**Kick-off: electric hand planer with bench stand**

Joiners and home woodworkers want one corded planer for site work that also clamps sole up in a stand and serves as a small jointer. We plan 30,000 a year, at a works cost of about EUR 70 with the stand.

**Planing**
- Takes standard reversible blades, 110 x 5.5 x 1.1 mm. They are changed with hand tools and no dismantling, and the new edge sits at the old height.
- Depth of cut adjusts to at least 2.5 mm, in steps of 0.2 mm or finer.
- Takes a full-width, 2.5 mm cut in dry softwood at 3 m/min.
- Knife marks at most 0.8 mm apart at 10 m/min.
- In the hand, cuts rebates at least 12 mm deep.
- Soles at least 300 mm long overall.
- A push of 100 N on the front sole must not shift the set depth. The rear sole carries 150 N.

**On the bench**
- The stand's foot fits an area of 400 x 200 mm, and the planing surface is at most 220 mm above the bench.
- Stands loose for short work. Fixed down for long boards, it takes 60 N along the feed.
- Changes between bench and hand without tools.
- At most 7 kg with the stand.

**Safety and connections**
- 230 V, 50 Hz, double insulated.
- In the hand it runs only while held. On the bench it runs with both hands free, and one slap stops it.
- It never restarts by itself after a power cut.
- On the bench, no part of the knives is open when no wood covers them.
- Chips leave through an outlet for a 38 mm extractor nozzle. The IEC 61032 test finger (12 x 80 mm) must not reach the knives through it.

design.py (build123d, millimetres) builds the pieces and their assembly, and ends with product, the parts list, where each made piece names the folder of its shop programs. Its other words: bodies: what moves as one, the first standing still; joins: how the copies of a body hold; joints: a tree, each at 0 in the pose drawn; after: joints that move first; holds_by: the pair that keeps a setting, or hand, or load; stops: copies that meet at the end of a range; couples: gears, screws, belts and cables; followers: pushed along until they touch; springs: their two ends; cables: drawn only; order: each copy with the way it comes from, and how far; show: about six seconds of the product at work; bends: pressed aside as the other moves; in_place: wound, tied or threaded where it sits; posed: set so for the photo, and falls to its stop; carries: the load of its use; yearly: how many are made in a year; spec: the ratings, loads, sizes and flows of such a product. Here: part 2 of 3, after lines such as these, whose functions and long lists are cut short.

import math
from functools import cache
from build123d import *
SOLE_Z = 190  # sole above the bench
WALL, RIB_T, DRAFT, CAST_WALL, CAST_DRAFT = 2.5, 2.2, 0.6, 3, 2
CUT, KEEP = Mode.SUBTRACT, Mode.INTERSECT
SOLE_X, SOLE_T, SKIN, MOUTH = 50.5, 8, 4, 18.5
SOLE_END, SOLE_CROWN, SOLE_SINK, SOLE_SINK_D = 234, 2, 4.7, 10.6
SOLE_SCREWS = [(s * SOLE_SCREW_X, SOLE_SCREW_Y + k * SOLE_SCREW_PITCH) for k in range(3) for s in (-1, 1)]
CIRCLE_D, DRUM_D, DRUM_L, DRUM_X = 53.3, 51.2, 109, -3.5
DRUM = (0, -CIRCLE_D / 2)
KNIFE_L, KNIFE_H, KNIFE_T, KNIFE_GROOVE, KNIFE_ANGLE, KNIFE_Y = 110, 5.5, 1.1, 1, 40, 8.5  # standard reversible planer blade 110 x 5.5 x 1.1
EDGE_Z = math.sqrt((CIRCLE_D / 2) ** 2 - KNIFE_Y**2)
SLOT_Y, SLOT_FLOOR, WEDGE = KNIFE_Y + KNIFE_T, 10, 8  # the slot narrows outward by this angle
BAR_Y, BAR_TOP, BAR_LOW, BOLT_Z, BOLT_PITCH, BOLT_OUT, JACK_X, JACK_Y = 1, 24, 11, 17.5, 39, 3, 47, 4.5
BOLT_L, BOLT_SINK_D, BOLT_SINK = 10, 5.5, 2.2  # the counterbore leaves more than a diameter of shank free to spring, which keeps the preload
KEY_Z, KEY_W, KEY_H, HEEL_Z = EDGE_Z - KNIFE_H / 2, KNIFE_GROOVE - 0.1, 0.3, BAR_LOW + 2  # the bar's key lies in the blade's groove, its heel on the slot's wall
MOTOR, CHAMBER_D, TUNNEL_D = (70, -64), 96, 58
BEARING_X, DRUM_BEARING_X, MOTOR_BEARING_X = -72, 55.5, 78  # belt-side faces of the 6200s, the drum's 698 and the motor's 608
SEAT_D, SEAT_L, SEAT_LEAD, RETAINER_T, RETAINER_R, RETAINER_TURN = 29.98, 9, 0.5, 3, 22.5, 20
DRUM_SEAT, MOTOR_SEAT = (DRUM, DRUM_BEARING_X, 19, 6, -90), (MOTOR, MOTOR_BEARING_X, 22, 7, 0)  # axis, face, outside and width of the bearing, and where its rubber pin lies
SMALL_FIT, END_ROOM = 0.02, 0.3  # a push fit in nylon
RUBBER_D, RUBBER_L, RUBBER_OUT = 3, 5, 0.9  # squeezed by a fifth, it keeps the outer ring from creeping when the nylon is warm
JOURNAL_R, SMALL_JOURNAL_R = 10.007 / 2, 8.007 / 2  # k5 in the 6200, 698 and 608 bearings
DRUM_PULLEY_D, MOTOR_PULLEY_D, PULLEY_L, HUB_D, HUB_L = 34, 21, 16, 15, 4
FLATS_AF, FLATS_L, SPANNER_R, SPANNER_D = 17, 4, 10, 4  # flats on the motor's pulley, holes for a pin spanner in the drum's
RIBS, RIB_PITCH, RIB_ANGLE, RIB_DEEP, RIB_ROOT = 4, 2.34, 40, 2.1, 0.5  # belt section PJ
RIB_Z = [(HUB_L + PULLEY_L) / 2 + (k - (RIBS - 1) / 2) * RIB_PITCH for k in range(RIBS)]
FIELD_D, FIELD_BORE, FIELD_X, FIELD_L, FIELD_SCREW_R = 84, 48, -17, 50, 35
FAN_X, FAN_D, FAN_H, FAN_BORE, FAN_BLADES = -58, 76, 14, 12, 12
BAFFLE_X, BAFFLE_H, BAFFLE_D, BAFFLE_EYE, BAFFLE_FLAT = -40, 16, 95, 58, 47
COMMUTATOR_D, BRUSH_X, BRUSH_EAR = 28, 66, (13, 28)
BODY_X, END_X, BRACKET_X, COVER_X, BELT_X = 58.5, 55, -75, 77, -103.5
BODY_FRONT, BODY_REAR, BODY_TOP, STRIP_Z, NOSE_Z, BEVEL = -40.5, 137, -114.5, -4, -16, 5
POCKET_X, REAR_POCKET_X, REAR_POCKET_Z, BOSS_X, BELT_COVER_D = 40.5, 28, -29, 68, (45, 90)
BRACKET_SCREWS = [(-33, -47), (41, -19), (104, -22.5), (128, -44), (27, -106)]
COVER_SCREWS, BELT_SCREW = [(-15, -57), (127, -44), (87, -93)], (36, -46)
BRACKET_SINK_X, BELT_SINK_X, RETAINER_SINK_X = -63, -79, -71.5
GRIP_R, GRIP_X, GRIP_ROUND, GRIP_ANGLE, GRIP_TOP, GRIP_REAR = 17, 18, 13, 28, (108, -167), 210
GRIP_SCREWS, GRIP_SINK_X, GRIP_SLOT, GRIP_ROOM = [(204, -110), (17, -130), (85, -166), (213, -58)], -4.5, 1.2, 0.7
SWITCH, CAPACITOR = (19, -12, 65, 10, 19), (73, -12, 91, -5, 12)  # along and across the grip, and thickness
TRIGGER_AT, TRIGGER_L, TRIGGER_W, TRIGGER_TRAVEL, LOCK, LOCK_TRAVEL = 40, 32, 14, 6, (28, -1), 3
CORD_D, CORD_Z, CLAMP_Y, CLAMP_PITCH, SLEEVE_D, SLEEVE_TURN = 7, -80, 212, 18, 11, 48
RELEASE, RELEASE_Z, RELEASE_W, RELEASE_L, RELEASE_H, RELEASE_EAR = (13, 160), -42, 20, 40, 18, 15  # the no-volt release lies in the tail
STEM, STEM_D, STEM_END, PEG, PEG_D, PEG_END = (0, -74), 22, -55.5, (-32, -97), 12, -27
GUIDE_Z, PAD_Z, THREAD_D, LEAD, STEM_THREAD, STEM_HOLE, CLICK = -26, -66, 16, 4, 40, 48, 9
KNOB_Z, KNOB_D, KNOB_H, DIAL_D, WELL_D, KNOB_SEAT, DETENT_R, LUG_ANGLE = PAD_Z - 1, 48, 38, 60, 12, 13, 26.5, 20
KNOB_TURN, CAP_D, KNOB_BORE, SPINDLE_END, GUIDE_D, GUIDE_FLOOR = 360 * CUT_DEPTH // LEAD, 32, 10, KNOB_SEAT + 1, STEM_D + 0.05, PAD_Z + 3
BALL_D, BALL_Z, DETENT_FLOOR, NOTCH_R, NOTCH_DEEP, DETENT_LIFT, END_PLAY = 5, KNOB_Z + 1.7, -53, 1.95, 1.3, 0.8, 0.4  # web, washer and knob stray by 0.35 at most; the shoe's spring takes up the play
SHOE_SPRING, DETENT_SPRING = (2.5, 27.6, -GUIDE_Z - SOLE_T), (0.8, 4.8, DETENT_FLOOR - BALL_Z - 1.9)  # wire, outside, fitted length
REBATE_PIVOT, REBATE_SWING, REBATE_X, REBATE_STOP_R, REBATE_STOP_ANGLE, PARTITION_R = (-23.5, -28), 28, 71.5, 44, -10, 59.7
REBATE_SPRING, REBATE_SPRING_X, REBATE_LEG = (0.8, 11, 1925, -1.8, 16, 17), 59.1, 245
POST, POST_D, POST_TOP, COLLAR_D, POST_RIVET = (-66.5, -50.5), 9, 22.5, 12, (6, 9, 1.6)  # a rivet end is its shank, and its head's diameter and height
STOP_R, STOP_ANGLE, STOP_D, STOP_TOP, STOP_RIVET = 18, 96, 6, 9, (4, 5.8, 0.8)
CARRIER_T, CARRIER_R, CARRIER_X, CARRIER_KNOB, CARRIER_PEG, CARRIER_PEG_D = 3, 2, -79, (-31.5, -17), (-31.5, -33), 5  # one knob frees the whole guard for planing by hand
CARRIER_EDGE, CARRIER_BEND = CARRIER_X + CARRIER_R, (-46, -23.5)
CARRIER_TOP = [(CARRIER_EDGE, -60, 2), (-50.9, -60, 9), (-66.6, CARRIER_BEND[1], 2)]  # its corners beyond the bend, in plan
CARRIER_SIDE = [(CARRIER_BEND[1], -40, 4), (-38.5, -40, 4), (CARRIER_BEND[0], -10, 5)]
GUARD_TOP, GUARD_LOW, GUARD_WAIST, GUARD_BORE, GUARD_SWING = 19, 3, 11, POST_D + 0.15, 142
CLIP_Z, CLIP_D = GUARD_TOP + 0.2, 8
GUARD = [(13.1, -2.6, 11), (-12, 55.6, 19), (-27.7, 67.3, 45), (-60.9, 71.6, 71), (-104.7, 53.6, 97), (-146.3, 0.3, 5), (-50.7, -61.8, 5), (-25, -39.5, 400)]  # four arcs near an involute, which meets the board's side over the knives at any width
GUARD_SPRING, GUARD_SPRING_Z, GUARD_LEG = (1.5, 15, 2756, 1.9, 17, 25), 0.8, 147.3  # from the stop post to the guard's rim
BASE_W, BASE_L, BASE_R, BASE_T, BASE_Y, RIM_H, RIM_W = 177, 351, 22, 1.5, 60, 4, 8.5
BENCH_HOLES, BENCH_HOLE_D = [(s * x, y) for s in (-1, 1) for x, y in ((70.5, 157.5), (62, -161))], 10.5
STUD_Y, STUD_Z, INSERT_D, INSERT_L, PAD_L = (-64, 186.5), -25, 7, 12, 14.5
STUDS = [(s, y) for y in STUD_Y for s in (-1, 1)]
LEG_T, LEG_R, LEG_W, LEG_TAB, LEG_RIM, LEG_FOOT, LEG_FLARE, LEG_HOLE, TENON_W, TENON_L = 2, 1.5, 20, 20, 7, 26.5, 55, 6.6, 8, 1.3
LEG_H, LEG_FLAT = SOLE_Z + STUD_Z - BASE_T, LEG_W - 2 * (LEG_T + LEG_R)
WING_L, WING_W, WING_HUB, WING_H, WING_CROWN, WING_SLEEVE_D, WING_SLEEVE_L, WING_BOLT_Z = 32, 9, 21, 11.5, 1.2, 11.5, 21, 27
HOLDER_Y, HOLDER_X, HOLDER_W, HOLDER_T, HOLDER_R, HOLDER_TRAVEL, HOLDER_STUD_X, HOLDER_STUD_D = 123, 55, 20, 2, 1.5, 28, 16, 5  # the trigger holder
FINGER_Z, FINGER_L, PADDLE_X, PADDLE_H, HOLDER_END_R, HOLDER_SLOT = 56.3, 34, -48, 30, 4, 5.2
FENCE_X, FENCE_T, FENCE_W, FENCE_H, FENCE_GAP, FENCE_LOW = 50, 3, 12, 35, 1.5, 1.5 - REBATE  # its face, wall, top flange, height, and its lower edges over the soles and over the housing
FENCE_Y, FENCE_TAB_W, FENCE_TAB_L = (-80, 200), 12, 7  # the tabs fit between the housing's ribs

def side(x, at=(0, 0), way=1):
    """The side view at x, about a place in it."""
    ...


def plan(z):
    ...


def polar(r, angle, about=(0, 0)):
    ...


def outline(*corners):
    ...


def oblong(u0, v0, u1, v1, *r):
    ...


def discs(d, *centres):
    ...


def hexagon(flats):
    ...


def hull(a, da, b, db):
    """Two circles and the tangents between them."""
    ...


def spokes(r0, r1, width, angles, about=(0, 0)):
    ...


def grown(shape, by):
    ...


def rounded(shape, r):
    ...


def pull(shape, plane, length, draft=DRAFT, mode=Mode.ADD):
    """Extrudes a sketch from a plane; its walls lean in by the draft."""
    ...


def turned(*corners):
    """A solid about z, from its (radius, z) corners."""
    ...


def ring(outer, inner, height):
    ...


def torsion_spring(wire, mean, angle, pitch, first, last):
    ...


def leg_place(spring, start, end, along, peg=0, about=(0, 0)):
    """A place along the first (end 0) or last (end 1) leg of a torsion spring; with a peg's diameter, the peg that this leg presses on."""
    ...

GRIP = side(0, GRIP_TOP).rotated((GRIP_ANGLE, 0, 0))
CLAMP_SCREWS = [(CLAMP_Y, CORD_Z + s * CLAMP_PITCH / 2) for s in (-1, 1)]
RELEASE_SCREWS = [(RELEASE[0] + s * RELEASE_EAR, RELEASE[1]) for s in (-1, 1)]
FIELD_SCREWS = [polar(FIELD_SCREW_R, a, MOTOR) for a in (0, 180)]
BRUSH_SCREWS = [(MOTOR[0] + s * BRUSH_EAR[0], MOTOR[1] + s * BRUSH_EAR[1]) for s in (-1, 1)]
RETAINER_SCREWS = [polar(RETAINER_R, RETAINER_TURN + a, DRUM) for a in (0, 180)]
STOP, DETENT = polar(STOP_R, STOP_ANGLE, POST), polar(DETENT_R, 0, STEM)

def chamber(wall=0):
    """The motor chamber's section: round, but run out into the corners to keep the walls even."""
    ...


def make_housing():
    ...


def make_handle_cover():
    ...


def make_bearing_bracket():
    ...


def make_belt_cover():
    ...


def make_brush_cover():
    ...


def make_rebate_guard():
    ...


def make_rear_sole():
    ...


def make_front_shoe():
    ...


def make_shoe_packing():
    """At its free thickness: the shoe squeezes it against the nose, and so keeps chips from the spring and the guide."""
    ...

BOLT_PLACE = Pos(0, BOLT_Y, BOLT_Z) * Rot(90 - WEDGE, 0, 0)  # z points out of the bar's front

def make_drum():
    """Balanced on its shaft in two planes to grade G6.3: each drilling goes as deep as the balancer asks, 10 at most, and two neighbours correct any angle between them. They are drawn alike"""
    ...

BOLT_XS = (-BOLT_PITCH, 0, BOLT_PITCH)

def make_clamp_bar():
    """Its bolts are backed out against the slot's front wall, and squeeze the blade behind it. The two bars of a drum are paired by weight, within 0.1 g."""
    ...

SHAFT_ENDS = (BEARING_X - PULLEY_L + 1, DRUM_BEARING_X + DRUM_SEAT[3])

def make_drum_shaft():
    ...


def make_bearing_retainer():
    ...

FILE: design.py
def rib_corners(r, deep):
    """The belt's ribs, or the grooves for them, below radius r."""
    slope = math.tan(math.radians(RIB_ANGLE / 2))
    top = RIB_ROOT / 2 + RIB_DEEP * slope
    return [c for z in RIB_Z for c in ((r, z - top), (r - deep, z - top + deep * slope), (r - deep, z + top - deep * slope), (r, z + top))]


def pulley(d, thread, length):
    return turned((thread / 2, 0), (HUB_D / 2, 0), (HUB_D / 2, HUB_L), (d / 2, HUB_L), *rib_corners(d / 2, RIB_DEEP), (d / 2, length - 0.5), (d / 2 - 0.5, length), (thread / 2, length))

def make_drum_pulley():
    with BuildPart() as part:
        add(pulley(DRUM_PULLEY_D, 10, PULLEY_L))
        pull(discs(SPANNER_D, (-SPANNER_R, 0), (SPANNER_R, 0)), plan(HUB_L), PULLEY_L, 0, CUT)
    return part.part


def make_motor_pulley():
    with BuildPart() as part:
        add(pulley(MOTOR_PULLEY_D, 8, PULLEY_L + FLATS_L))
        pull(spokes(FLATS_AF / 2, MOTOR_PULLEY_D, MOTOR_PULLEY_D, (90, 270)), plan(PULLEY_L), FLATS_L, 0, CUT)
    return part.part


def make_belt():
    """Four ribs of section PJ."""
    path = (side(BEARING_X) * hull(DRUM, DRUM_PULLEY_D, MOTOR, MOTOR_PULLEY_D)).wire()
    edges = [RIB_Z[0] - RIB_PITCH / 2, RIB_Z[-1] + RIB_PITCH / 2]
    section = outline((0, edges[0]), *rib_corners(0, 1.7), (0, edges[1]), (1.5, edges[1]), (1.5, edges[0]))
    with BuildPart() as belt:
        sweep(Plane(path @ 0, x_dir=(path % 0).cross(Vector(1, 0, 0)), z_dir=path % 0) * section, path)
    return belt.part


def ribbed_bore(d, mouth, depth):
    """A moulded seat for a knurl: six crush ribs stand without draft on its diameter."""
    with BuildPart() as bore:
        pull(discs(d + 0.7) - spokes(d / 2 - 1, d, 1.2, range(0, 360, 60)), plan(mouth), depth)
        pull(discs(d), plan(mouth), depth, 0)
    return bore.part


def make_fan():
    """The blades run into the hub, which takes their pull at speed. The armature is balanced with the fan on it."""
    with BuildPart() as fan:
        pull(discs(FAN_D), plan(0), 2, 1)
        pull(discs(FAN_BORE + 7) + spokes(FAN_BORE / 2, FAN_D / 2 - 0.5, 1.7, range(0, 360, 360 // FAN_BLADES)), plan(2), FAN_H - 2, 1)
        add(ribbed_bore(FAN_BORE, FAN_H, -FAN_H), mode=CUT)
    return fan.part


def baffle_room():
    with BuildPart() as room:
        pull(discs(BAFFLE_D - 4) + oblong(-50, -18, -30, 7), plan(0), BAFFLE_H - 2, 1)
        pull(discs(BAFFLE_EYE), plan(BAFFLE_H - 2), 5, 1)
    return room.part


def make_baffle():
    """A funnel before the fan. Its flange fills the chamber, and its skirt opens toward the chip duct; a flat there keeps the gate's scar off the housing."""
    with BuildPart() as baffle:
        pull(Pos(-MOTOR[0], -MOTOR[1]) * chamber(-0.35) - oblong(-50, -10, -BAFFLE_FLAT, 10), plan(BAFFLE_H - 2), 2, 1)
        pull(discs(BAFFLE_D), plan(BAFFLE_H - 2), 2 - BAFFLE_H, 1)
        pull(discs(BAFFLE_EYE + 4), plan(BAFFLE_H), 3, 1)
        add(baffle_room(), mode=CUT)
    return baffle.part


def cord_groove():
    return side(-5).location * dowel(CORD_D - 0.8, 10)


def make_cord_clamp():
    with BuildPart() as clamp:
        pull(oblong(-4, -CLAMP_PITCH / 2 - 4, 4, CLAMP_PITCH / 2 + 4, 3), plan(0), 3, 1)
        pull(oblong(-3.9, -5.5, 3.9, 5.5), plan(3), 3.6, 5)
        add(cord_groove(), mode=CUT)
        pull(discs(3.8, (0, -CLAMP_PITCH / 2), (0, CLAMP_PITCH / 2)), plan(0), 3, 0, CUT)
    return clamp.part


def spindle_profile():
    """From the shoe: Tr16x4, relief, collar, journal and a knurl, on which the knob is pressed at zero with the shoe level; z is measured from the pad."""
    r, collar = THREAD_D / 2, PAD_Z - GUIDE_FLOOR - END_PLAY
    return [(r - 2.2, -36), (r, -34), (r, -12.2), (5.5, -12.2), (5.5, -6.3), (10, -6.3), (10, collar), (6, collar), (6, 1), (KNOB_BORE / 2 + 0.05, 1), (KNOB_BORE / 2 + 0.05, SPINDLE_END - 1), (4.5, SPINDLE_END)]


def make_spindle():
    end = SPINDLE_END
    return turned((0, -36), *spindle_profile(), (2.5, end), (2.5, end - 12), (2.1, end - 12), (2.1, end - 15), (0, end - 15.8))


@cache
def knob_room():
    with BuildPart() as room:
        pull(discs(KNOB_D - 7.5), plan(0), KNOB_H - WALL, 1)
        fillet(room.edges().group_by(Axis.Z)[-1], 5)
        pull(discs(WELL_D + 4), plan(0), KNOB_H, -1, CUT)
        first, last = 180 - LUG_ANGLE / 2, KNOB_TURN - 180 + LUG_ANGLE / 2
        brace = (discs(32.5) - discs(28.5)) & outline((0, 0), polar(30, last + 3), polar(30, first - 3))
        pull(Rot(Z=first) * oblong(6, -1.6, 22, 0) + Rot(Z=last) * oblong(6, 0, 22, 1.6) + brace, plan(0), KNOB_H, -DRAFT, CUT)  # these ribs meet the stop lug
        pull(spokes(6, 22, 1.6, (15, 265)), plan(4), KNOB_H, -DRAFT, CUT)
        add(ribbed_bore(KNOB_BORE, 0, KNOB_SEAT))
        pull(discs(5.3), plan(KNOB_SEAT), 3, 0)
    return room.part


def make_depth_knob():
    clicks = range(0, KNOB_TURN + 1, CLICK)
    with BuildPart() as knob:
        add(turned((0, 0), (DIAL_D / 2, 0), (DIAL_D / 2 - 0.1, 3), (KNOB_D / 2, 3, 1), (KNOB_D / 2 - 0.6, KNOB_H, 7), (0, KNOB_H)))
        pull(discs(10, *[polar(KNOB_D / 2 + 3.8, a) for a in range(0, 360, 30)]), plan(6), KNOB_H, -DRAFT, CUT)  # finger flutes
        add(knob_room(), mode=CUT)
        pull(discs(WELL_D), plan(KNOB_H), KNOB_SEAT + 3 - KNOB_H, mode=CUT)  # the screw's well, which the cap plugs
        pull(spokes(27.5, 31, 0.7, [90 + a for a in clicks]) + spokes(25.3, 31, 0.7, [90 + a for a in clicks[::5]]), plan(3), -0.4, 0, CUT)  # a tick for each 0.1 mm
        with Locations(*[polar(DETENT_R, a) for a in clicks]):
            add(turned((0, 0), (NOTCH_R, 0), (0, NOTCH_DEEP)), mode=CUT)
    return knob.part


def make_knob_cap():
    with BuildPart() as cap:
        add(turned((0, 0), (4.2, 0), (4.3, -4), (WELL_D / 2 - 0.4, -4), (WELL_D / 2 + 0.2, -2.8), (WELL_D / 2 + 0.2, 0), (CAP_D / 2, 0), (CAP_D / 2, 1), (8, 2.5, 20), (0, 2.5)))
    return cap.part


def guard_room():
    with BuildPart() as room:
        pull(grown(outline(*GUARD), -WALL) + discs(GUARD_SPRING[1] + 3), plan(GUARD_LOW), GUARD_TOP - WALL - GUARD_LOW, 1)
        pull(spokes(32, 170, 1.3, (130, 152, 172, 194)), plan(GUARD_TOP - 10), 10, -1, CUT)
        pull(discs(GUARD_SPRING[1] - 2.2), plan(GUARD_LOW), GUARD_TOP, -DRAFT, CUT)  # hub
        pull(discs(GUARD_BORE), plan(GUARD_WAIST), GUARD_LOW - GUARD_WAIST, -DRAFT)
    return room.part


def make_guard():
    """Wide open, its rim meets the stop post; shut, a tab under its rim meets the rear sole's edge. Off the planer, the other rim meets the post and keeps the spring wound."""
    rim = outline(*GUARD) - grown(outline(*GUARD), -WALL)
    with BuildPart() as guard:
        pull(outline(*GUARD), plan(GUARD_LOW), GUARD_TOP - GUARD_LOW, 1)
        fillet(guard.edges().group_by(Axis.Z)[-1], 2)
        add(guard_room(), mode=CUT)
        pull(rim & Rot(Z=GUARD_SWING) * oblong(4, 60, -POST[0] - SOLE_X, 100), plan(GUARD_LOW), -GUARD_LOW - 2.5)  # the tab
        pull(discs(GUARD_BORE), plan(GUARD_WAIST), GUARD_TOP - GUARD_WAIST, -DRAFT, CUT)
    return guard.part

CARRIER_HOLES, CARRIER_SIDE_HOLES = [(POST_RIVET[0] + 0.1, POST), (STOP_RIVET[0] + 0.1, STOP)], [(6.4, CARRIER_KNOB), (CARRIER_PEG_D + 0.1, CARRIER_PEG)]


def make_guard_carrier():
    bend, outside, (front, rear) = CARRIER_R + CARRIER_T, CARRIER_X - CARRIER_T, CARRIER_BEND
    with BuildPart() as carrier:
        pull(outline(*CARRIER_TOP, (CARRIER_EDGE, rear)) - [discs(*hole) for hole in CARRIER_HOLES], plan(0), -CARRIER_T, 0)
        pull(outline((front, -bend), (rear, -bend), *CARRIER_SIDE) - [discs(*hole) for hole in CARRIER_SIDE_HOLES], side(CARRIER_X), -CARRIER_T, 0)
        revolve(plan(-bend) * oblong(outside, front, CARRIER_X, rear), Axis((CARRIER_EDGE, 0, -bend), (0, 1, 0)), 90)
    return carrier.part


def rivet_end(shank, head, high):
    """Through the carrier and spun over beneath it."""
    return [(0, -CARRIER_T - high), (head / 2, -CARRIER_T - high), (head / 2, -CARRIER_T), (shank / 2, -CARRIER_T), (shank / 2, 0)]


def post_top(d, top):
    return [(d / 2, top - 0.5), (d / 2 - 0.5, top), (0, top)]


POST_BODY, STOP_BODY = [(COLLAR_D / 2, 0), (COLLAR_D / 2, GUARD_LOW), (POST_D / 2, GUARD_LOW), *post_top(POST_D, POST_TOP)], [(STOP_D / 2, 0), *post_top(STOP_D, STOP_TOP)]


def clip_groove():
    """For a DIN 6799 clip, size 8."""
    return Pos(Z=CLIP_Z) * ring(POST_D + 1, CLIP_D, 1.05)

def make_guard_post():
    with BuildPart() as post:
        add(turned(*rivet_end(*POST_RIVET), *POST_BODY))
        add(clip_groove(), mode=CUT)
    return post.part


def make_stop_post():
    return turned(*rivet_end(*STOP_RIVET), *STOP_BODY)


def make_guard_spring():
    return torsion_spring(*GUARD_SPRING)


def make_rebate_spring():
    return torsion_spring(*REBATE_SPRING)


def coil_spring(wire, outer, length):  # the room that it takes as fitted
    return ring(outer, outer - 2 * wire, length)


def make_shoe_spring():
    return coil_spring(*SHOE_SPRING)


def make_detent_spring():
    return coil_spring(*DETENT_SPRING)


def base_form(lift, margin=10):
    """All that lies under the stand base's lower face (lift 0) or upper face (lift BASE_T)."""
    inset = RIM_W + lift * math.tan(math.radians(22.5))
    with BuildPart() as form:
        pull(oblong(-BASE_W / 2 - margin, -BASE_L / 2 - margin, BASE_W / 2 + margin, BASE_L / 2 + margin), plan(lift + RIM_H), -20, 0)
        pull(oblong(inset - BASE_W / 2, inset - BASE_L / 2, BASE_W / 2 - inset, BASE_L / 2 - inset, BASE_R - inset), plan(lift), RIM_H, -45, CUT)
        fillet(form.faces().sort_by(Axis.Z)[-1].inner_wires()[0].edges(), 3.5 + lift)
        fillet(form.faces().filter_by(Axis.Z).sort_by(Axis.Z)[1].edges(), 5 - lift)
    return form.part


MORTISES = [(s * (SOLE_X + LEG_T / 2), y - BASE_Y) for s, y in STUDS]  # they place the legs for welding
MORTISE, HOLDER_STUDS = (LEG_T + 0.3, TENON_W + 0.3), [(s * HOLDER_STUD_X, HOLDER_Y - BASE_Y) for s in (-1, 1)]


def make_stand_base():  # it stands free, and is bolted to the bench for long boards
    with BuildPart() as base:
        pull(oblong(-BASE_W / 2, -BASE_L / 2, BASE_W / 2, BASE_L / 2, BASE_R), plan(-1), 10, 0)
        add(base_form(BASE_T), mode=KEEP)
        add(base_form(0), mode=CUT)
        pull(discs(BENCH_HOLE_D, *BENCH_HOLES) + discs(HOLDER_STUD_D, *HOLDER_STUDS) + [Pos(at) * oblong(*[t * v / 2 for t in (-1, 1) for v in MORTISE]) for at in MORTISES], plan(0), RIM_H, 0, CUT)
    return base.part


def make_stand_leg():
    """A channel that flares at its foot, lying on its web: x runs from the foot to the stud's hole."""
    bend = LEG_R + LEG_T
    with BuildPart() as leg:
        channel = outline((-LEG_W / 2, 40), (-LEG_W / 2, 0, bend), (LEG_W / 2, 0, bend), (LEG_W / 2, 40)) - oblong(LEG_T - LEG_W / 2, LEG_T, LEG_W / 2 - LEG_T, 50, LEG_R)
        pull(channel, side(0), LEG_H - LEG_TAB, 0)
        pull(outline((0, 0), (LEG_H - LEG_TAB, 0), (LEG_H - LEG_TAB, LEG_RIM), (LEG_FLARE, LEG_RIM), (0, LEG_FOOT)), Plane.XZ.offset(-LEG_W), 2 * LEG_W, 0, KEEP)
        pull(outline((0, -LEG_FLAT / 2), (LEG_H + 8, -LEG_FLAT / 2, 3), (LEG_H + 8, LEG_FLAT / 2, 3), (0, LEG_FLAT / 2)) - discs(LEG_HOLE, (LEG_H, 0)), plan(0), LEG_T, 0)
        pull(oblong(-TENON_L, -TENON_W / 2, 0, TENON_W / 2), plan(0), LEG_T, 0)
    return leg.part


def make_fence():
    """An extrusion, punched away beneath but for two tabs, which the knobs clamp on the legs. Its face reaches over the knives' ends."""
    x, t, low, (front, rear) = SOLE_X + LEG_T, FENCE_T, STUD_Z - FENCE_TAB_L, FENCE_Y
    with BuildPart() as fence:
        section = outline((x, low), (x + t, low), (x + t, FENCE_GAP + t), (FENCE_X + t, FENCE_GAP + t), (FENCE_X + t, FENCE_H - t),
                          (FENCE_X + FENCE_W, FENCE_H - t, 1), (FENCE_X + FENCE_W, FENCE_H, 1), (FENCE_X, FENCE_H, 1), (FENCE_X, FENCE_GAP), (x, FENCE_GAP))
        pull(section, Plane.XZ.offset(-rear), rear - front, 0)
        tabs = [oblong(y - FENCE_TAB_W / 2, low - 2, y + FENCE_TAB_W / 2, FENCE_LOW + 1) for y in STUD_Y]
        pull(oblong(front - 1, low - 1, rear + 1, FENCE_LOW) - tabs, side(x - 1), t + 2, 0, CUT)
        pull(discs(LEG_HOLE, *[(y, STUD_Z) for y in STUD_Y]), side(x - 1), t + 2, 0, CUT)
    return fence.part


def make_trigger_holder():
    """The switch runs only while held. On the stand, this slide is drawn out by its paddle, so that its finger lies over the squeezed trigger; a slap on the paddle stops the motor."""
    x, t, r, top, half = HOLDER_X, HOLDER_T, HOLDER_R, FINGER_Z + HOLDER_T, HOLDER_W / 2
    with BuildPart() as holder:
        section = outline((PADDLE_X, PADDLE_H), (PADDLE_X, 0, r + t), (x, 0, r + t), (x, top, r + t), (x - FINGER_L, top),
                          (x - FINGER_L, FINGER_Z), (x - t, FINGER_Z, r), (x - t, t, r), (PADDLE_X + t, t, r), (PADDLE_X + t, PADDLE_H))
        pull(section, Plane.XZ.offset(-half), HOLDER_W, 0)
        fillet(holder.edges().filter_by(Axis.Z).filter_by(lambda e: abs(e.center().X - x + FINGER_L) < 0.1) + holder.edges().filter_by(Axis.X).filter_by(lambda e: abs(e.center().Z - PADDLE_H) < 0.1), HOLDER_END_R)
        pull(hull((-HOLDER_STUD_X, 0), HOLDER_SLOT, (HOLDER_STUD_X + HOLDER_TRAVEL, 0), HOLDER_SLOT), plan(0), t, 0, CUT)
    return holder.part


def wing_outline():
    with BuildSketch() as shape:
        Circle(WING_HUB / 2)
        RectangleRounded(WING_L, WING_W, 3)
        fillet(shape.vertices().sort_by_distance((0, 0, 0))[:4], 4)
    return shape.sketch


def wing_room():
    with BuildPart() as room:
        pull(grown(wing_outline(), -1.8), plan(WING_SLEEVE_L), WING_H - WALL, 1)
        pull(discs(13.8), plan(WING_BOLT_Z - 2), WING_H, -1, CUT)
        pull(discs(WING_SLEEVE_D), plan(WING_BOLT_Z - 2), 2 - WING_BOLT_Z, mode=CUT)
    return room.part


def make_clamp_knob():
    with BuildPart() as knob:
        pull(wing_outline(), plan(WING_SLEEVE_L), WING_H, 1)
        fillet(knob.edges().group_by(Axis.Z)[-1], 1)
        with Locations(plan(WING_SLEEVE_L + WING_H)):
            add(turned((0, 0), (WING_HUB / 2 - 1.4, 0), (WING_HUB / 4, WING_CROWN, 20), (0, WING_CROWN)))
        add(wing_room(), mode=CUT)
        pull(discs(WING_SLEEVE_D), plan(WING_BOLT_Z - 2), 2 - WING_BOLT_Z)
        add(Pos(Z=WING_BOLT_Z) * hex_bolt(6, 40, 10, 4), mode=CUT)
    return knob.part


# Bought parts
def pan_screw(d, length, head, high, point):
    with BuildPart() as screw:
        add(turned((0, -length), (d / 2 - point / 2, -length), (d / 2, point - length), (d / 2, 0), (head / 2, 0), (head / 2, high, 0.5 * high), (0, high)))
        pull(spokes(0, 0.29 * head, 0.2 * d, range(0, 360, 90)), plan(high), -0.55 * high, 0, CUT)
    return screw.part


def tapping_screw(d, length):
    return pan_screw(d, length, 1.9 * d, 0.83 * d, 0.8 * d)


def hex_bolt(d, length, flats, high):
    with BuildPart() as bolt:
        pull(hexagon(flats), plan(0), high, 0)
        pull(discs(d), plan(0), -length, 0)
    return bolt.part


def set_screw(d, length):
    with BuildPart() as screw:
        pull(discs(d), plan(0), -length, 0)
        pull(hexagon(d / 2), plan(0), -d, 0, CUT)
    return screw.part


def nut(d, flats, high):
    with BuildPart() as part:
        pull(hexagon(flats) - discs(d), plan(0), high, 0)
    return part.part


def lock_nut():
    """ISO 7040, M5."""
    with BuildPart() as part:
        add(nut(5, 8, 4.7))
        pull(discs(7.5) - discs(5), plan(4.7), 1.5, 0)
    return part.part


def knife():
    """Two edges, and a groove along its face."""
    bevel = KNIFE_T / math.tan(math.radians(KNIFE_ANGLE))
    with BuildPart() as blade:
        section = outline((0, 0), (bevel, KNIFE_T), (KNIFE_H - bevel, KNIFE_T), (KNIFE_H, 0))
        pull(section - oblong((KNIFE_H - KNIFE_GROOVE) / 2, 0, (KNIFE_H + KNIFE_GROOVE) / 2, KEY_H + 0.1), side(-KNIFE_L / 2), KNIFE_L, 0)
    return blade.part


def dowel(d, length):
    return turned((0, 0), (d / 2, 0), (d / 2, length), (0, length))


def e_clip():
    with BuildPart() as clip:
        pull(discs(16) - discs(8) - outline((0, -3.3), (9, -3.9), (9, 3.9), (0, 3.3)) - (discs(11) & spokes(0, 8, 4, (115, 245))), plan(0), 1, 0)
    return clip.part


def field_coils():
    with BuildPart() as coils:
        for z, way in ((0, -1), (FIELD_L, 1)):
            pull(rounded(discs(78) - discs(FIELD_BORE + 3) - oblong(-50, -13, 50, 13), 3), plan(z), way * 16, 0)
        pull((discs(68) - discs(FIELD_BORE + 5)) & spokes(0, 40, 9, (40, 140, 220, 320)), plan(0), FIELD_L, 0)
    return coils.part


def field_stack():
    with BuildPart() as stack:
        pull(discs(FIELD_D) - discs(FIELD_BORE) - discs(5.2, (FIELD_SCREW_R, 0), (-FIELD_SCREW_R, 0)), plan(0), FIELD_L, 0)
        add(field_coils(), mode=CUT)
    return stack.part


def armature_core():
    tip, r, seat, end = BEARING_X - PULLEY_L + 1, FIELD_BORE / 2 - 0.5, BEARING_X + SEAT_L, MOTOR_BEARING_X + 7
    return turned((0, tip), (4, tip), (4, BEARING_X + 0.3), (JOURNAL_R, BEARING_X + 0.3), (JOURNAL_R, seat), (FAN_BORE / 2 + 0.04, seat), (FAN_BORE / 2 + 0.04, FAN_X + FAN_H), (7, FAN_X + FAN_H), (7, FIELD_X),
                  (r, FIELD_X), (r, FIELD_X + FIELD_L), (5.5, FIELD_X + FIELD_L), (5.5, MOTOR_BEARING_X), (SMALL_JOURNAL_R, MOTOR_BEARING_X), (SMALL_JOURNAL_R, end), (0, end))


def armature_winding(back):
    if not back:
        return turned((7, FIELD_X - 17), (21, FIELD_X - 17, 8), (21, FIELD_X), (7, FIELD_X))
    z = FIELD_X + FIELD_L
    return turned((5.5, z), (21, z), (21, z + 17, 7), (COMMUTATOR_D / 2, z + 17), (COMMUTATOR_D / 2, BRUSH_X + 8), (5.5, BRUSH_X + 8))


def brush_holder():
    """Seen along the armature, about its axis; takes a 6 x 10 brush."""
    with BuildPart() as holder:
        pull(oblong(-7, 16, 7, 38), plan(BODY_X - BRUSH_X), 2 * (BRUSH_X - BODY_X), 0)
        pull(hull((4, BRUSH_EAR[1]), 8, BRUSH_EAR, 8) - discs(3.8, BRUSH_EAR), plan(BOSS_X - BRUSH_X), WALL, 0)
        pull(oblong(-3.05, -5.05, 3.05, 5.05), Plane.XZ, -40, 0, CUT)
        pull(discs(13), Plane.XZ.offset(-34), -4, 0, CUT)
    return holder.part


def brush_cap():
    with BuildPart() as cap:
        add(turned((0, 0), (6.5, 0), (6.5, 4), (7, 4), (7, 6.5), (0, 6.5)))
        pull(oblong(-7, -0.7, 7, 0.7), plan(6.5), -1.3, 0, CUT)
    return cap.part


def brush_carbon():
    with BuildPart() as carbon:
        pull(oblong(-3, 10, 3, 26) - discs(COMMUTATOR_D), plan(-5), 10, 0)
    return carbon.part


def block(u0, v0, u1, v1, thick):
    with BuildPart() as part:
        pull(oblong(u0, v0, u1, v1, 1), plan(-thick / 2), thick, 0)
    return part.part


def switch_body():
    with BuildPart() as body:
        add(block(*SWITCH))
        pull(oblong(TRIGGER_AT - 7.1, 1, TRIGGER_AT + 7.1, 11), plan(-4.1), 8.2, 0, CUT)
        pull(discs(8.2, LOCK), plan(-10), 5.5, 0, CUT)
    return body.part


def trigger():
    u0, u1, back = TRIGGER_AT - TRIGGER_L / 2, TRIGGER_AT + TRIGGER_L / 2, SWITCH[3] + TRIGGER_TRAVEL
    with BuildPart() as part:
        pull(outline((u0, back), (u1, back), (u1, back + 12, 3), (TRIGGER_AT - 2, back + 8, 25), (u0, back + 10, 3)), plan(-TRIGGER_W / 2), TRIGGER_W, 0)
        pull(oblong(TRIGGER_AT - 7, 1 + TRIGGER_TRAVEL, TRIGGER_AT + 7, back), plan(-4), 8, 0)
    return part.part


def no_volt_release():
    """Potted, with two ears. Its relay drops out when the mains fail, and closes again only once the switch has been open."""
    with BuildPart() as module:
        pull(oblong(-RELEASE_W / 2, -RELEASE_L / 2, RELEASE_W / 2, RELEASE_L / 2, 2), plan(0), RELEASE_H, 0)
        ears = [(s * RELEASE_EAR, 0) for s in (-1, 1)]
        pull(hull(ears[0], 8, ears[1], 8) - discs(3.8, *ears), plan(0), WALL, 0)
    return module.part


SLEEVE_BEND = (12, GRIP_REAR + GRIP_R + 2)
SLEEVE_PATH = [(0, SLEEVE_BEND[1] - 8), (0, SLEEVE_BEND[1]), polar(SLEEVE_BEND[0], 180 - SLEEVE_TURN, SLEEVE_BEND)]
SLEEVE_PATH.append(polar(27, 90 - SLEEVE_TURN, SLEEVE_PATH[2]))


def cord_sleeve():
    """Rubber, bent by the cord's pull."""
    with BuildPart() as sleeve:
        with BuildLine() as path:
            Line(*SLEEVE_PATH[:2])
            RadiusArc(*SLEEVE_PATH[1:3], SLEEVE_BEND[0])
            tail = Line(*SLEEVE_PATH[2:])
        start = Plane.XZ.offset(-SLEEVE_PATH[0][1])
        sweep(start * (discs(SLEEVE_D) - discs(CORD_D)), path.line)
        pull(oblong(-7.5, -8, 7.5, 8, 2) - discs(CORD_D), start, -2.8, 0)
        pull(oblong(-6, -6, 6, 6) - discs(SLEEVE_D - 1), start.offset(-2.8), -3.4, 0)
        pull(discs(17.5) - discs(SLEEVE_D - 1), start.offset(-6.2), -1.8, 0)
        pull(discs(SLEEVE_D + 2) - discs(SLEEVE_D - 1), Plane(tail @ 1, z_dir=tail % 1), -1.5, 0)
    return sleeve.part


def plug():
    """CEE 7/17: two 4.8 pins, 19 apart."""
    with BuildPart() as part:
        add(turned((0, 0), (18.4, 0), (18.4, 17.5), (19.25, 17.5), (19.25, 21.5), (9, 38, 8), (6, 62), (0, 62)))
        pull(spokes(7, 20, 7.5, (90, 270)) + spokes(16, 20, 5.4, (0, 180)), plan(0), 17.5, 0, CUT)
    return part.part


TOOL = Pos(Z=SOLE_Z)
ON_DRUM, ON_MOTOR, ON_GRIP = TOOL * Pos(DRUM_X, *DRUM), TOOL * side(0, MOTOR).location, TOOL * GRIP.location
ON_STEM, ON_POST = TOOL * Pos(STEM), TOOL * Pos(POST)
SLOTS = [ON_DRUM * Rot(X=a) for a in (0, 180)]
BRUSHES = [ON_MOTOR * Pos(Z=BRUSH_X) * Rot(Z=a) for a in (0, 180)]
WING_TURNS = (10, 90, 30, 0)
PLUG = Pos(365, 190, 19.25) * Rot(Y=-90)


def at(x, place, way=1):
    return TOOL * side(x, place, way).location


if __name__ == "__main__":
    knobs = [at(s * (SOLE_X + LEG_T) + (s > 0) * FENCE_T, (y, STUD_Z), s) * Rot(Z=turn) for (s, y), turn in zip(STUDS, WING_TURNS)] + [at(CARRIER_X - CARRIER_T, CARRIER_KNOB, -1)]
    large, holder_studs = [at(BEARING_X, p) for p in (DRUM, MOTOR)], [Pos(x, BASE_Y + y) for x, y in HOLDER_STUDS]
    leg, knob, bar, holder = make_stand_leg(), make_clamp_knob(), make_clamp_bar(), brush_holder()
    assembly = Compound(children=[
        Pos(Y=BASE_Y) * make_stand_base(),  # Stand base-1
        *[Plane((s * SOLE_X, y, BASE_T), x_dir=(0, 0, 1), z_dir=(s, 0, 0)).location * leg for s, y in STUDS],  # Stand leg
        TOOL * make_fence(),  # Fence-1
        *[p * knob for p in knobs],  # Clamp knob
        *[p * Pos(Z=WING_BOLT_Z) * hex_bolt(6, 40, 10, 4) for p in knobs],  # Knob stud
        *[at(s * SOLE_X, (y, STUD_Z), s) * ring(INSERT_D, 6, -INSERT_L) for s, y in STUDS],  # Stand nut
        Pos(0, HOLDER_Y, BASE_T) * make_trigger_holder(),  # Trigger holder-1
        *[p * dowel(HOLDER_STUD_D, 12) for p in holder_studs],  # Holder stud
        *[p * Pos(Z=BASE_T + HOLDER_T) * ring(10, 5.3, 0.5) for p in holder_studs],  # Holder washer
        *[p * Pos(Z=BASE_T + HOLDER_T + 0.5) * lock_nut() for p in holder_studs],  # Holder nut
        TOOL * make_housing(),  # Housing-1
        TOOL * make_handle_cover(),  # Handle cover-1
        *[at(GRIP_SINK_X, p, -1) * tapping_screw(4.2, 19) for p in GRIP_SCREWS],  # Handle screw
        TOOL * make_bearing_bracket(),  # Bearing bracket-1
        *[at(BRACKET_SINK_X, p, -1) * tapping_screw(4.2, 19) for p in BRACKET_SCREWS],  # Bracket screw
        TOOL * make_belt_cover(),  # Belt cover-1
        at(BELT_SINK_X, BELT_SCREW, -1) * pan_screw(4, 14, 8, 3.1, 0.5),  # Belt cover screw-1
        TOOL * make_brush_cover(),  # Brush cover-1
        *[at(BOSS_X + 3, p) * tapping_screw(4.2, 13) for p in COVER_SCREWS],  # Cover screw
        TOOL * make_rebate_guard(),  # Rebate guard-1

        at(REBATE_SPRING_X, REBATE_PIVOT) * Rot(Z=REBATE_LEG) * make_rebate_spring(),  # Rebate spring-1
        TOOL * make_rear_sole(),  # Rear sole-1
        *[TOOL * Pos(*p, -SOLE_SINK) * Rot(Z=25 * k) * tapping_screw(4.8, 16) for k, p in enumerate(SOLE_SCREWS)],  # Sole screw
        TOOL * make_front_shoe(),  # Front shoe-1
        TOOL * Pos(Z=NOSE_Z) * make_shoe_packing(),  # Shoe packing-1
        ON_STEM * Pos(Z=GUIDE_Z) * make_shoe_spring(),  # Shoe spring-1
        ON_STEM * Pos(Z=PAD_Z) * Rot(X=180) * make_spindle(),  # Spindle-1
        ON_STEM * Pos(Z=KNOB_Z) * ring(18, 12.2, 1),  # Thrust washer-1
        ON_STEM * Pos(Z=KNOB_Z) * Rot(X=180) * make_depth_knob(),  # Depth knob-1
        ON_STEM * Pos(Z=KNOB_Z - KNOB_SEAT - 3) * Rot(X=180) * pan_screw(5, 12, 9.5, 3.7, 0.6),  # Knob screw-1
        ON_STEM * Pos(Z=KNOB_Z - KNOB_H) * Rot(X=180) * make_knob_cap(),  # Knob cap-1
        TOOL * Pos(*DETENT, BALL_Z) * Sphere(BALL_D / 2),  # Detent ball-1
        TOOL * Pos(*DETENT, DETENT_FLOOR - DETENT_SPRING[2]) * make_detent_spring(),  # Detent spring-1
        ON_DRUM * make_drum(),  # Drum-1
        at(0, DRUM) * make_drum_shaft(),  # Drum shaft-1
        *[p * Pos(0, KNIFE_Y, EDGE_Z) * Rot(X=-90) * knife() for p in SLOTS],  # Knife
        *[p * bar for p in SLOTS],  # Clamp bar

        *[p * BOLT_PLACE * Pos(x, 0, BOLT_OUT) * Rot(Z=30) * hex_bolt(5, BOLT_L, 8, 3.5) for p in SLOTS for x in BOLT_XS],  # Knife bolt
        *[p * Pos(x, JACK_Y, SLOT_FLOOR + 12) * set_screw(3, 12) for p in SLOTS for x in (-JACK_X, JACK_X)],  # Height screw
        at(BEARING_X + SEAT_L, DRUM) * Rot(Z=RETAINER_TURN) * make_bearing_retainer(),  # Bearing retainer-1
        *[at(RETAINER_SINK_X, p, -1) * pan_screw(3, 12, 5.6, 2.4, 0.4) for p in RETAINER_SCREWS],  # Retainer screw
        *[p * ring(16.4, 10, 9) for p in large],  # Large bearing inner ring
        *[p * ring(30, 17, 9) for p in large],  # Large bearing outer ring
        at(MOTOR_BEARING_X, MOTOR) * ring(12.5, 8, 7),  # Small bearing inner ring-1
        at(MOTOR_BEARING_X, MOTOR) * ring(22, 13.1, 7),  # Small bearing outer ring-1
        at(DRUM_BEARING_X, DRUM) * ring(11.5, 8, 6),  # Drum bearing inner ring-1
        at(DRUM_BEARING_X, DRUM) * ring(19, 12.1, 6),  # Drum bearing outer ring-1
        *[at(x + width + END_ROOM, polar(d / 2 + RUBBER_OUT, pin, axis), -1) * dowel(RUBBER_D, RUBBER_L) for axis, x, d, width, pin in (DRUM_SEAT, MOTOR_SEAT)],  # Rubber pin
        at(BEARING_X, DRUM, -1) * make_drum_pulley(),  # Drum pulley-1
        at(BEARING_X, MOTOR, -1) * make_motor_pulley(),  # Motor pulley-1
        TOOL * make_belt(),  # Belt-1
        at(FIELD_X, MOTOR) * field_stack(),  # Field stack-1
        at(FIELD_X, MOTOR) * field_coils(),  # Field coils-1
        *[at(FIELD_X, p, -1) * tapping_screw(4.8, 65) for p in FIELD_SCREWS],  # Field screw
        ON_MOTOR * armature_core(),  # Armature-1
        ON_MOTOR * armature_winding(False),  # Armature winding-1
        ON_MOTOR * armature_winding(True),  # Commutator-1
        at(FAN_X, MOTOR) * make_fan(),  # Fan-1
        at(BAFFLE_X - BAFFLE_H, MOTOR) * make_baffle(),  # Baffle-1
        *[p * holder for p in BRUSHES],  # Brush holder
        *[p * brush_carbon() for p in BRUSHES],  # Carbon brush
        *[p * Pos(Y=26) * Rot(X=-90) * coil_spring(0.5, 5.5, 8) for p in BRUSHES],  # Brush spring
        *[p * Pos(Y=34) * Rot(X=-90) * brush_cap() for p in BRUSHES],  # Brush cap
        *[at(BOSS_X + WALL, p) * tapping_screw(3.5, 13) for p in BRUSH_SCREWS[::-1]],  # Holder screw
        ON_GRIP * switch_body(),  # Switch-1
        ON_GRIP * trigger(),  # Trigger-1
        ON_GRIP * Pos(*LOCK, -4.5 - LOCK_TRAVEL) * turned((0, 0), (4, 0), (4, -15, 1), (0, -15)),  # Lock button-1
        ON_GRIP * block(*CAPACITOR),  # Capacitor-1
        TOOL * Pos(*RELEASE, RELEASE_Z) * no_volt_release(),  # No-volt release-1
        *[TOOL * Pos(*p, RELEASE_Z + WALL) * tapping_screw(3.5, 13) for p in RELEASE_SCREWS],  # Release screw
        at(0, (CLAMP_Y, CORD_Z), -1) * make_cord_clamp(),  # Cord clamp-1
        *[at(-3, p, -1) * tapping_screw(3.5, 13) for p in CLAMP_SCREWS],  # Cord clamp screw
        TOOL * Pos(Z=CORD_Z) * cord_sleeve(),  # Cord sleeve-1
        PLUG * plug(),  # Plug-1
        *[PLUG * Pos(x, 0) * turned((0, 0), (2.4, 0), (2.4, -19, 1.5), (0, -19)) for x in (-9.5, 9.5)],  # Plug pin
        TOOL * make_guard_carrier(),  # Guard carrier-1
        ON_POST * make_guard_post(),  # Guard post-1
        TOOL * Pos(STOP) * make_stop_post(),  # Stop post-1
        ON_POST * Pos(Z=GUARD_SPRING_Z) * Rot(Z=GUARD_LEG) * make_guard_spring(),  # Guard spring-1
        ON_POST * make_guard(),  # Guard-1
        ON_POST * Pos(Z=CLIP_Z) * e_clip(),  # Guard clip-1
    ])


def made(material, finish, **more):
    return {"material": material, "finish": finish, **more}


def bought(name, material=None, finish=None, grams=None, **more):
    return {k: v for k, v in dict(bought=name, material=material, finish=finish, grams=grams, **more).items() if v}


def thread(male, d, pitch, start, end, **more):
    return {"male": male, "d": d, "pitch": pitch, "from": start, "to": end, **more}


def copies(name, count):
    return [f"{name}-{k + 1}" for k in range(count)]


def put(names, way, travel):
    return {"put": names.split(", ") if isinstance(names, str) else names, "from": way, "travel": travel}


def world(x, y, z):
    return [x, y, z + SOLE_Z]


def in_grip(*place):
    return tuple(GRIP.from_local_coords(place))


def cable(d, finish, *points):
    ways = [Vector(b) - Vector(a) for a, b in zip([points[0], *points], [*points[1:], points[-1]])]
    return {"d": d, "finish": finish, "through": [["frame", world(*p), list(w.normalized())] for p, w in zip(points, ways)]}


def torsion_tips(spring, start, about):
    """Across, across and along the axis."""
    return (*leg_place(spring, start, 0, spring[4], 0, about), 0), (*leg_place(spring, start, 1, spring[5], 0, about), abs(spring[3]) * spring[2] / 360)


LEFT, RIGHT, UP, DOWN = [-1, 0, 0], [1, 0, 0], [0, 0, 1], [0, 0, -1]
RED, BLACK, NYLON = "#c4171f plastic", "#232326 plastic", "PA6-GF30"
FIELD_UNIT, ARMATURE_UNIT = "field of a universal motor 230 V 1200 W, 84 x 50 stack", "armature of a universal motor 230 V 1200 W, 25000 rpm, insulated shaft with knurled fan seat and left-hand M8 end"
SWITCH_UNIT, BRUSH_UNIT, PLUG_UNIT = "power tool trigger switch, two-pole, 10 A 250 V, hold to run, with lock-off button", "motor carbon brush 6 x 10 x 12 with spring, holder and screw cap", "European mains plug CEE 7/17, 16 A, 3 m cord 2 x 1 mm2"
MADE = {
    "Stand base": made("steel DC01", "zinc steel"), "Stand leg": made("steel DC01", "zinc steel"), "Trigger holder": made("steel DC01", "zinc steel"), "Fence": made("aluminium 6061-T6", "aluminium"), "Clamp knob": made(NYLON, BLACK),
    "Housing": made(NYLON, RED), "Handle cover": made(NYLON, RED), "Brush cover": made(NYLON, BLACK), "Belt cover": made("ABS", BLACK),
    "Bearing bracket": made("aluminium A380", "#8e9092 paint", threads=[thread(False, 6, 1, [CARRIER_X, *CARRIER_KNOB], [BEARING_X + SEAT_L, *CARRIER_KNOB])]),
    "Rebate guard": made(NYLON, BLACK), "Rebate spring": made("spring steel", "blackened steel"),
    "Rear sole": made("aluminium A380", "aluminium"), "Shoe packing": made("foam", "black rubber"),
    "Front shoe": made("aluminium A380", "aluminium", threads=[thread(False, THREAD_D, LEAD, [*STEM, STEM_END], [*STEM, STEM_END + STEM_THREAD])]),
    "Spindle": made("free-cutting steel 11SMnPb30", "blackened steel", threads=[thread(True, THREAD_D, LEAD, [0, 0, -36], [0, 0, -12.2])]),
    "Shoe spring": made("spring steel", "blackened steel"), "Detent spring": made("spring steel", "blackened steel"), "Depth knob": made("ABS", BLACK), "Knob cap": made("TPE", "black rubber"),
    "Drum": made("aluminium 6061-T6", "aluminium"), "Clamp bar": made("steel C45", "blackened steel"),
    "Drum shaft": made("steel C45", "steel", threads=[thread(True, 10, 1.5, [0, 0, SHAFT_ENDS[0]], [0, 0, BEARING_X - 3])]),
    "Bearing retainer": made("steel DC01", "zinc steel"),
    "Drum pulley": made("aluminium 6061-T6", "aluminium", threads=[thread(False, 10, 1.5, [0, 0, 0], [0, 0, PULLEY_L])]),
    "Motor pulley": made("aluminium 6061-T6", "aluminium", threads=[thread(False, 8, 1.25, [0, 0, 0], [0, 0, PULLEY_L + FLATS_L], left=True)]),
    "Fan": made(NYLON, BLACK), "Baffle": made(NYLON, BLACK), "Cord clamp": made(NYLON, BLACK),
    "Guard": made(NYLON, BLACK), "Guard spring": made("spring steel", "blackened steel"), "Guard carrier": made("steel DC01", "zinc steel"),
    "Guard post": made("cold-heading steel C10C", "zinc steel", set=True), "Stop post": made("cold-heading steel C10C", "zinc steel", set=True),
}
BOUGHT = {
    "Knob stud": bought("ISO4017 M6x40"), "Stand nut": bought("INSERT M6x12"), "Guard clip": bought("DIN6799 8", finish="blackened steel"),
    "Holder stud": bought("STUD M5x12"), "Holder washer": bought("DIN137 M5"), "Holder nut": bought("ISO7040 M5"),
    "Knife": bought("reversible planer blade 110 x 5.5 x 1.1, high-speed steel, 63 HRC", "high-speed steel", "steel", 3.7), "Rubber pin": bought("rubber pin 3 x 5, NBR 70 Shore A", "rubber NBR", "black rubber", 0.05),
    **{name: bought(size, finish="blackened steel") for name, size in {
        "Handle screw": "TAPPING 4.2x19", "Bracket screw": "TAPPING 4.2x19", "Cover screw": "TAPPING 4.2x13", "Sole screw": "TAPPING 4.8x16", "Field screw": "TAPPING 4.8x65",
        "Holder screw": "TAPPING 3.5x13", "Cord clamp screw": "TAPPING 3.5x13", "Release screw": "TAPPING 3.5x13", "Belt cover screw": "ISO7045 M4x14", "Retainer screw": "ISO7045 M3x12", "Knob screw": "ISO7045 M5x12",
        "Knife bolt": f"ISO4017 M5x{BOLT_L}", "Height screw": "ISO4026 M3x12"}.items()},  # the ISO7045 and height screws have a locking patch
    "Thrust washer": bought("ptfe washer 12.2 x 18 x 1", "ptfe", "white plastic", 0.3), "Detent ball": bought("BALL 5"),
    **{f"{size} bearing {half} ring": bought(f"sealed ball bearing {number}-2RSL/C3", "bearing steel 100Cr6", "steel", round(grams * share))
       for size, number, grams in (("Large", 6200, 32), ("Small", 608, 12), ("Drum", 698, 7)) for half, share in (("inner", 0.3), ("outer", 0.7))},
    "Belt": bought("ribbed stretch belt 4 PJ 236", "rubber", "black rubber", 8),
    "Field stack": bought(FIELD_UNIT, "silicon steel", "grey steel", 850), "Field coils": bought(FIELD_UNIT, "copper", "copper", 250),
    "Armature": bought(ARMATURE_UNIT, "steel", "steel", 560, threads=[thread(True, 8, 1.25, [0, 0, SHAFT_ENDS[0]], [0, 0, BEARING_X], left=True)]),
    "Armature winding": bought(ARMATURE_UNIT, "copper", "copper", 70), "Commutator": bought(ARMATURE_UNIT, "copper", "copper", 130),
    "Brush holder": bought(BRUSH_UNIT, "bakelite", BLACK, 7), "Carbon brush": bought(BRUSH_UNIT, "carbon graphite", "black", 1.3),
    "Brush spring": bought(BRUSH_UNIT, "spring steel", "steel", 0.3, flexible=True), "Brush cap": bought(BRUSH_UNIT, "bakelite", BLACK, 1.3),
    "Switch": bought(SWITCH_UNIT, "pa6", BLACK, 25), "Trigger": bought(SWITCH_UNIT, "pa6", BLACK, 6), "Lock button": bought(SWITCH_UNIT, "pa6", BLACK, 0.8),
    "Capacitor": bought("suppression capacitor X2 0.22 uF 275 V", "PP", "yellow plastic", 2), "Cord sleeve": bought("cord guard sleeve for 7 mm cord", "rubber", "black rubber", 4),
    "No-volt release": bought("restart protection module for power tools (no-volt release), two-pole relay, 230 V 10 A, potted, with six leads", "pa6", BLACK, 25),
    # Double insulated, so without an earth, and fused by the socket's circuit. The plug's mass takes in its cord
    "Plug": bought(PLUG_UNIT, "pvc", BLACK, 210), "Plug pin": bought(PLUG_UNIT, "brass, nickel plated", "nickel", 2.9),
}
KNOB_SIDES = [s for s, _ in STUDS] + [-1]
GUARD_TIPS, REBATE_TIPS = torsion_tips(GUARD_SPRING, GUARD_LEG, POST), torsion_tips(REBATE_SPRING, REBATE_LEG, REBATE_PIVOT)
CORD_END, PLUG_END = (0, CLAMP_Y - 6, CORD_Z), (PLUG * Pos(Z=62)).position - (0, 0, SOLE_Z)


def wiring(s):
    """One core, from the cord through a pole of the switch, a pole of the no-volt release and a field coil to a brush. The release has its own feed from the switch's inlet."""
    on_motor = lambda x, u, v: (x, MOTOR[0] + s * u, MOTOR[1] + s * v)
    pair = lambda *points: [(x + s * 1.6, y, z) for x, y, z in points]
    inlet, outlet = [(RELEASE[0], RELEASE[1] + t * RELEASE_L / 2) for t in (1, -1)]
    to_release = [in_grip(SWITCH[2], 7, s * 1.6), in_grip(92, 7, s * 1.6), *pair((6, 198, -95), (8, 200, -60), (8, 200, -42), (11, 191, -36), (*inlet, -36))]
    feed = [in_grip(SWITCH[2], 3.5, s * 1.6), in_grip(92, 3.5, s * 1.6), *pair((6, 201, -96), (8, 203.5, -60), (8, 203.5, -40), (11, 193, -30), (*inlet, -30))]
    to_motor = pair((*outlet, -30), (14, 132, -27), (16, 120, -19), (18, 106, -22), (21, 104, -34))
    to_coil = [(45, 102, -40), (49, 92, -40)] if s > 0 else [(44, 106, -46), (52, 99, -55), (52, 95, -73), (49, 89, -88)]
    return [cable(2.4, "brown plastic" if s > 0 else "blue plastic", CORD_END, (s * 1.5, 201, -85), (s * 1.5, 196, -104), in_grip(92, 1, s * 1.5), in_grip(SWITCH[2], 1, s * 1.5)),
            cable(3, "black plastic", *to_release), cable(2.4, "black plastic", *feed), cable(3, "black plastic", *to_motor, *to_coil),  # sleeved, as they run under the metal sole
            cable(2.2, "black plastic", on_motor(49, 27, 19), on_motor(55, 27, 15), on_motor(62, 24, 16), on_motor(63, 7, 21)),
            cable(1.4, "black plastic", in_grip(SWITCH[2], -8.5, s * 2), in_grip(CAPACITOR[0], -8.5, s * 2))]


product = {
    "name": "Electric hand planer, 110 mm, with bench stand",
    "yearly": 30000,
    "pieces": {**{name: {"folder": name.lower().replace(" ", "_"), **entry} for name, entry in MADE.items()}, **BOUGHT},
    "bodies": {
        "frame": [],
        "drum": ["Drum-1", "Drum shaft-1", "Drum pulley-1", "Large bearing inner ring-1", "Drum bearing inner ring-1", *copies("Knife", 2), *copies("Clamp bar", 2), *copies("Knife bolt", 6), *copies("Height screw", 4)],
        "rotor": ["Armature-1", "Armature winding-1", "Commutator-1", "Fan-1", "Motor pulley-1", "Large bearing inner ring-2", "Small bearing inner ring-1"],
        "knob": ["Depth knob-1", "Spindle-1", "Knob screw-1", "Knob cap-1"],
        "shoe": ["Front shoe-1"], "ball": ["Detent ball-1"], "guard": ["Guard-1"], "rebate guard": ["Rebate guard-1"], "trigger": ["Trigger-1"], "button": ["Lock button-1"], "holder": ["Trigger holder-1"]},
    "joins": [*[[leg, "Stand base-1", "weld"] for leg in copies("Stand leg", 4)],  # MIG fillets round the legs' feet
              *[[f"Clamp knob-{k}", f"Knob stud-{k}", "overmould"] for k in range(1, 6)],
              *[[post, "Guard carrier-1", "stake"] for post in ("Guard post-1", "Stop post-1")],
              *[[a, b, "press"] for a, b in (("Drum shaft-1", "Drum-1"), ("Fan-1", "Armature-1"), ("Spindle-1", "Depth knob-1"), ("Knob cap-1", "Depth knob-1"))],
              *[[insert, "Housing-1", "press"] for insert in copies("Stand nut", 4)], *[[stud, "Stand base-1", "press"] for stud in copies("Holder stud", 2)],  # the inserts go in hot
              *[[f"{size} bearing inner ring-{k}", shaft, "press"] for size, k, shaft in (("Large", 1, "Drum shaft-1"), ("Drum", 1, "Drum shaft-1"), ("Large", 2, "Armature-1"), ("Small", 1, "Armature-1"))],
              *[[ring, "Bearing bracket-1", "press"] for ring in copies("Large bearing outer ring", 2)],
              *[[part, "Housing-1", "press"] for part in ("Drum bearing outer ring-1", "Small bearing outer ring-1", *copies("Rubber pin", 2))]],
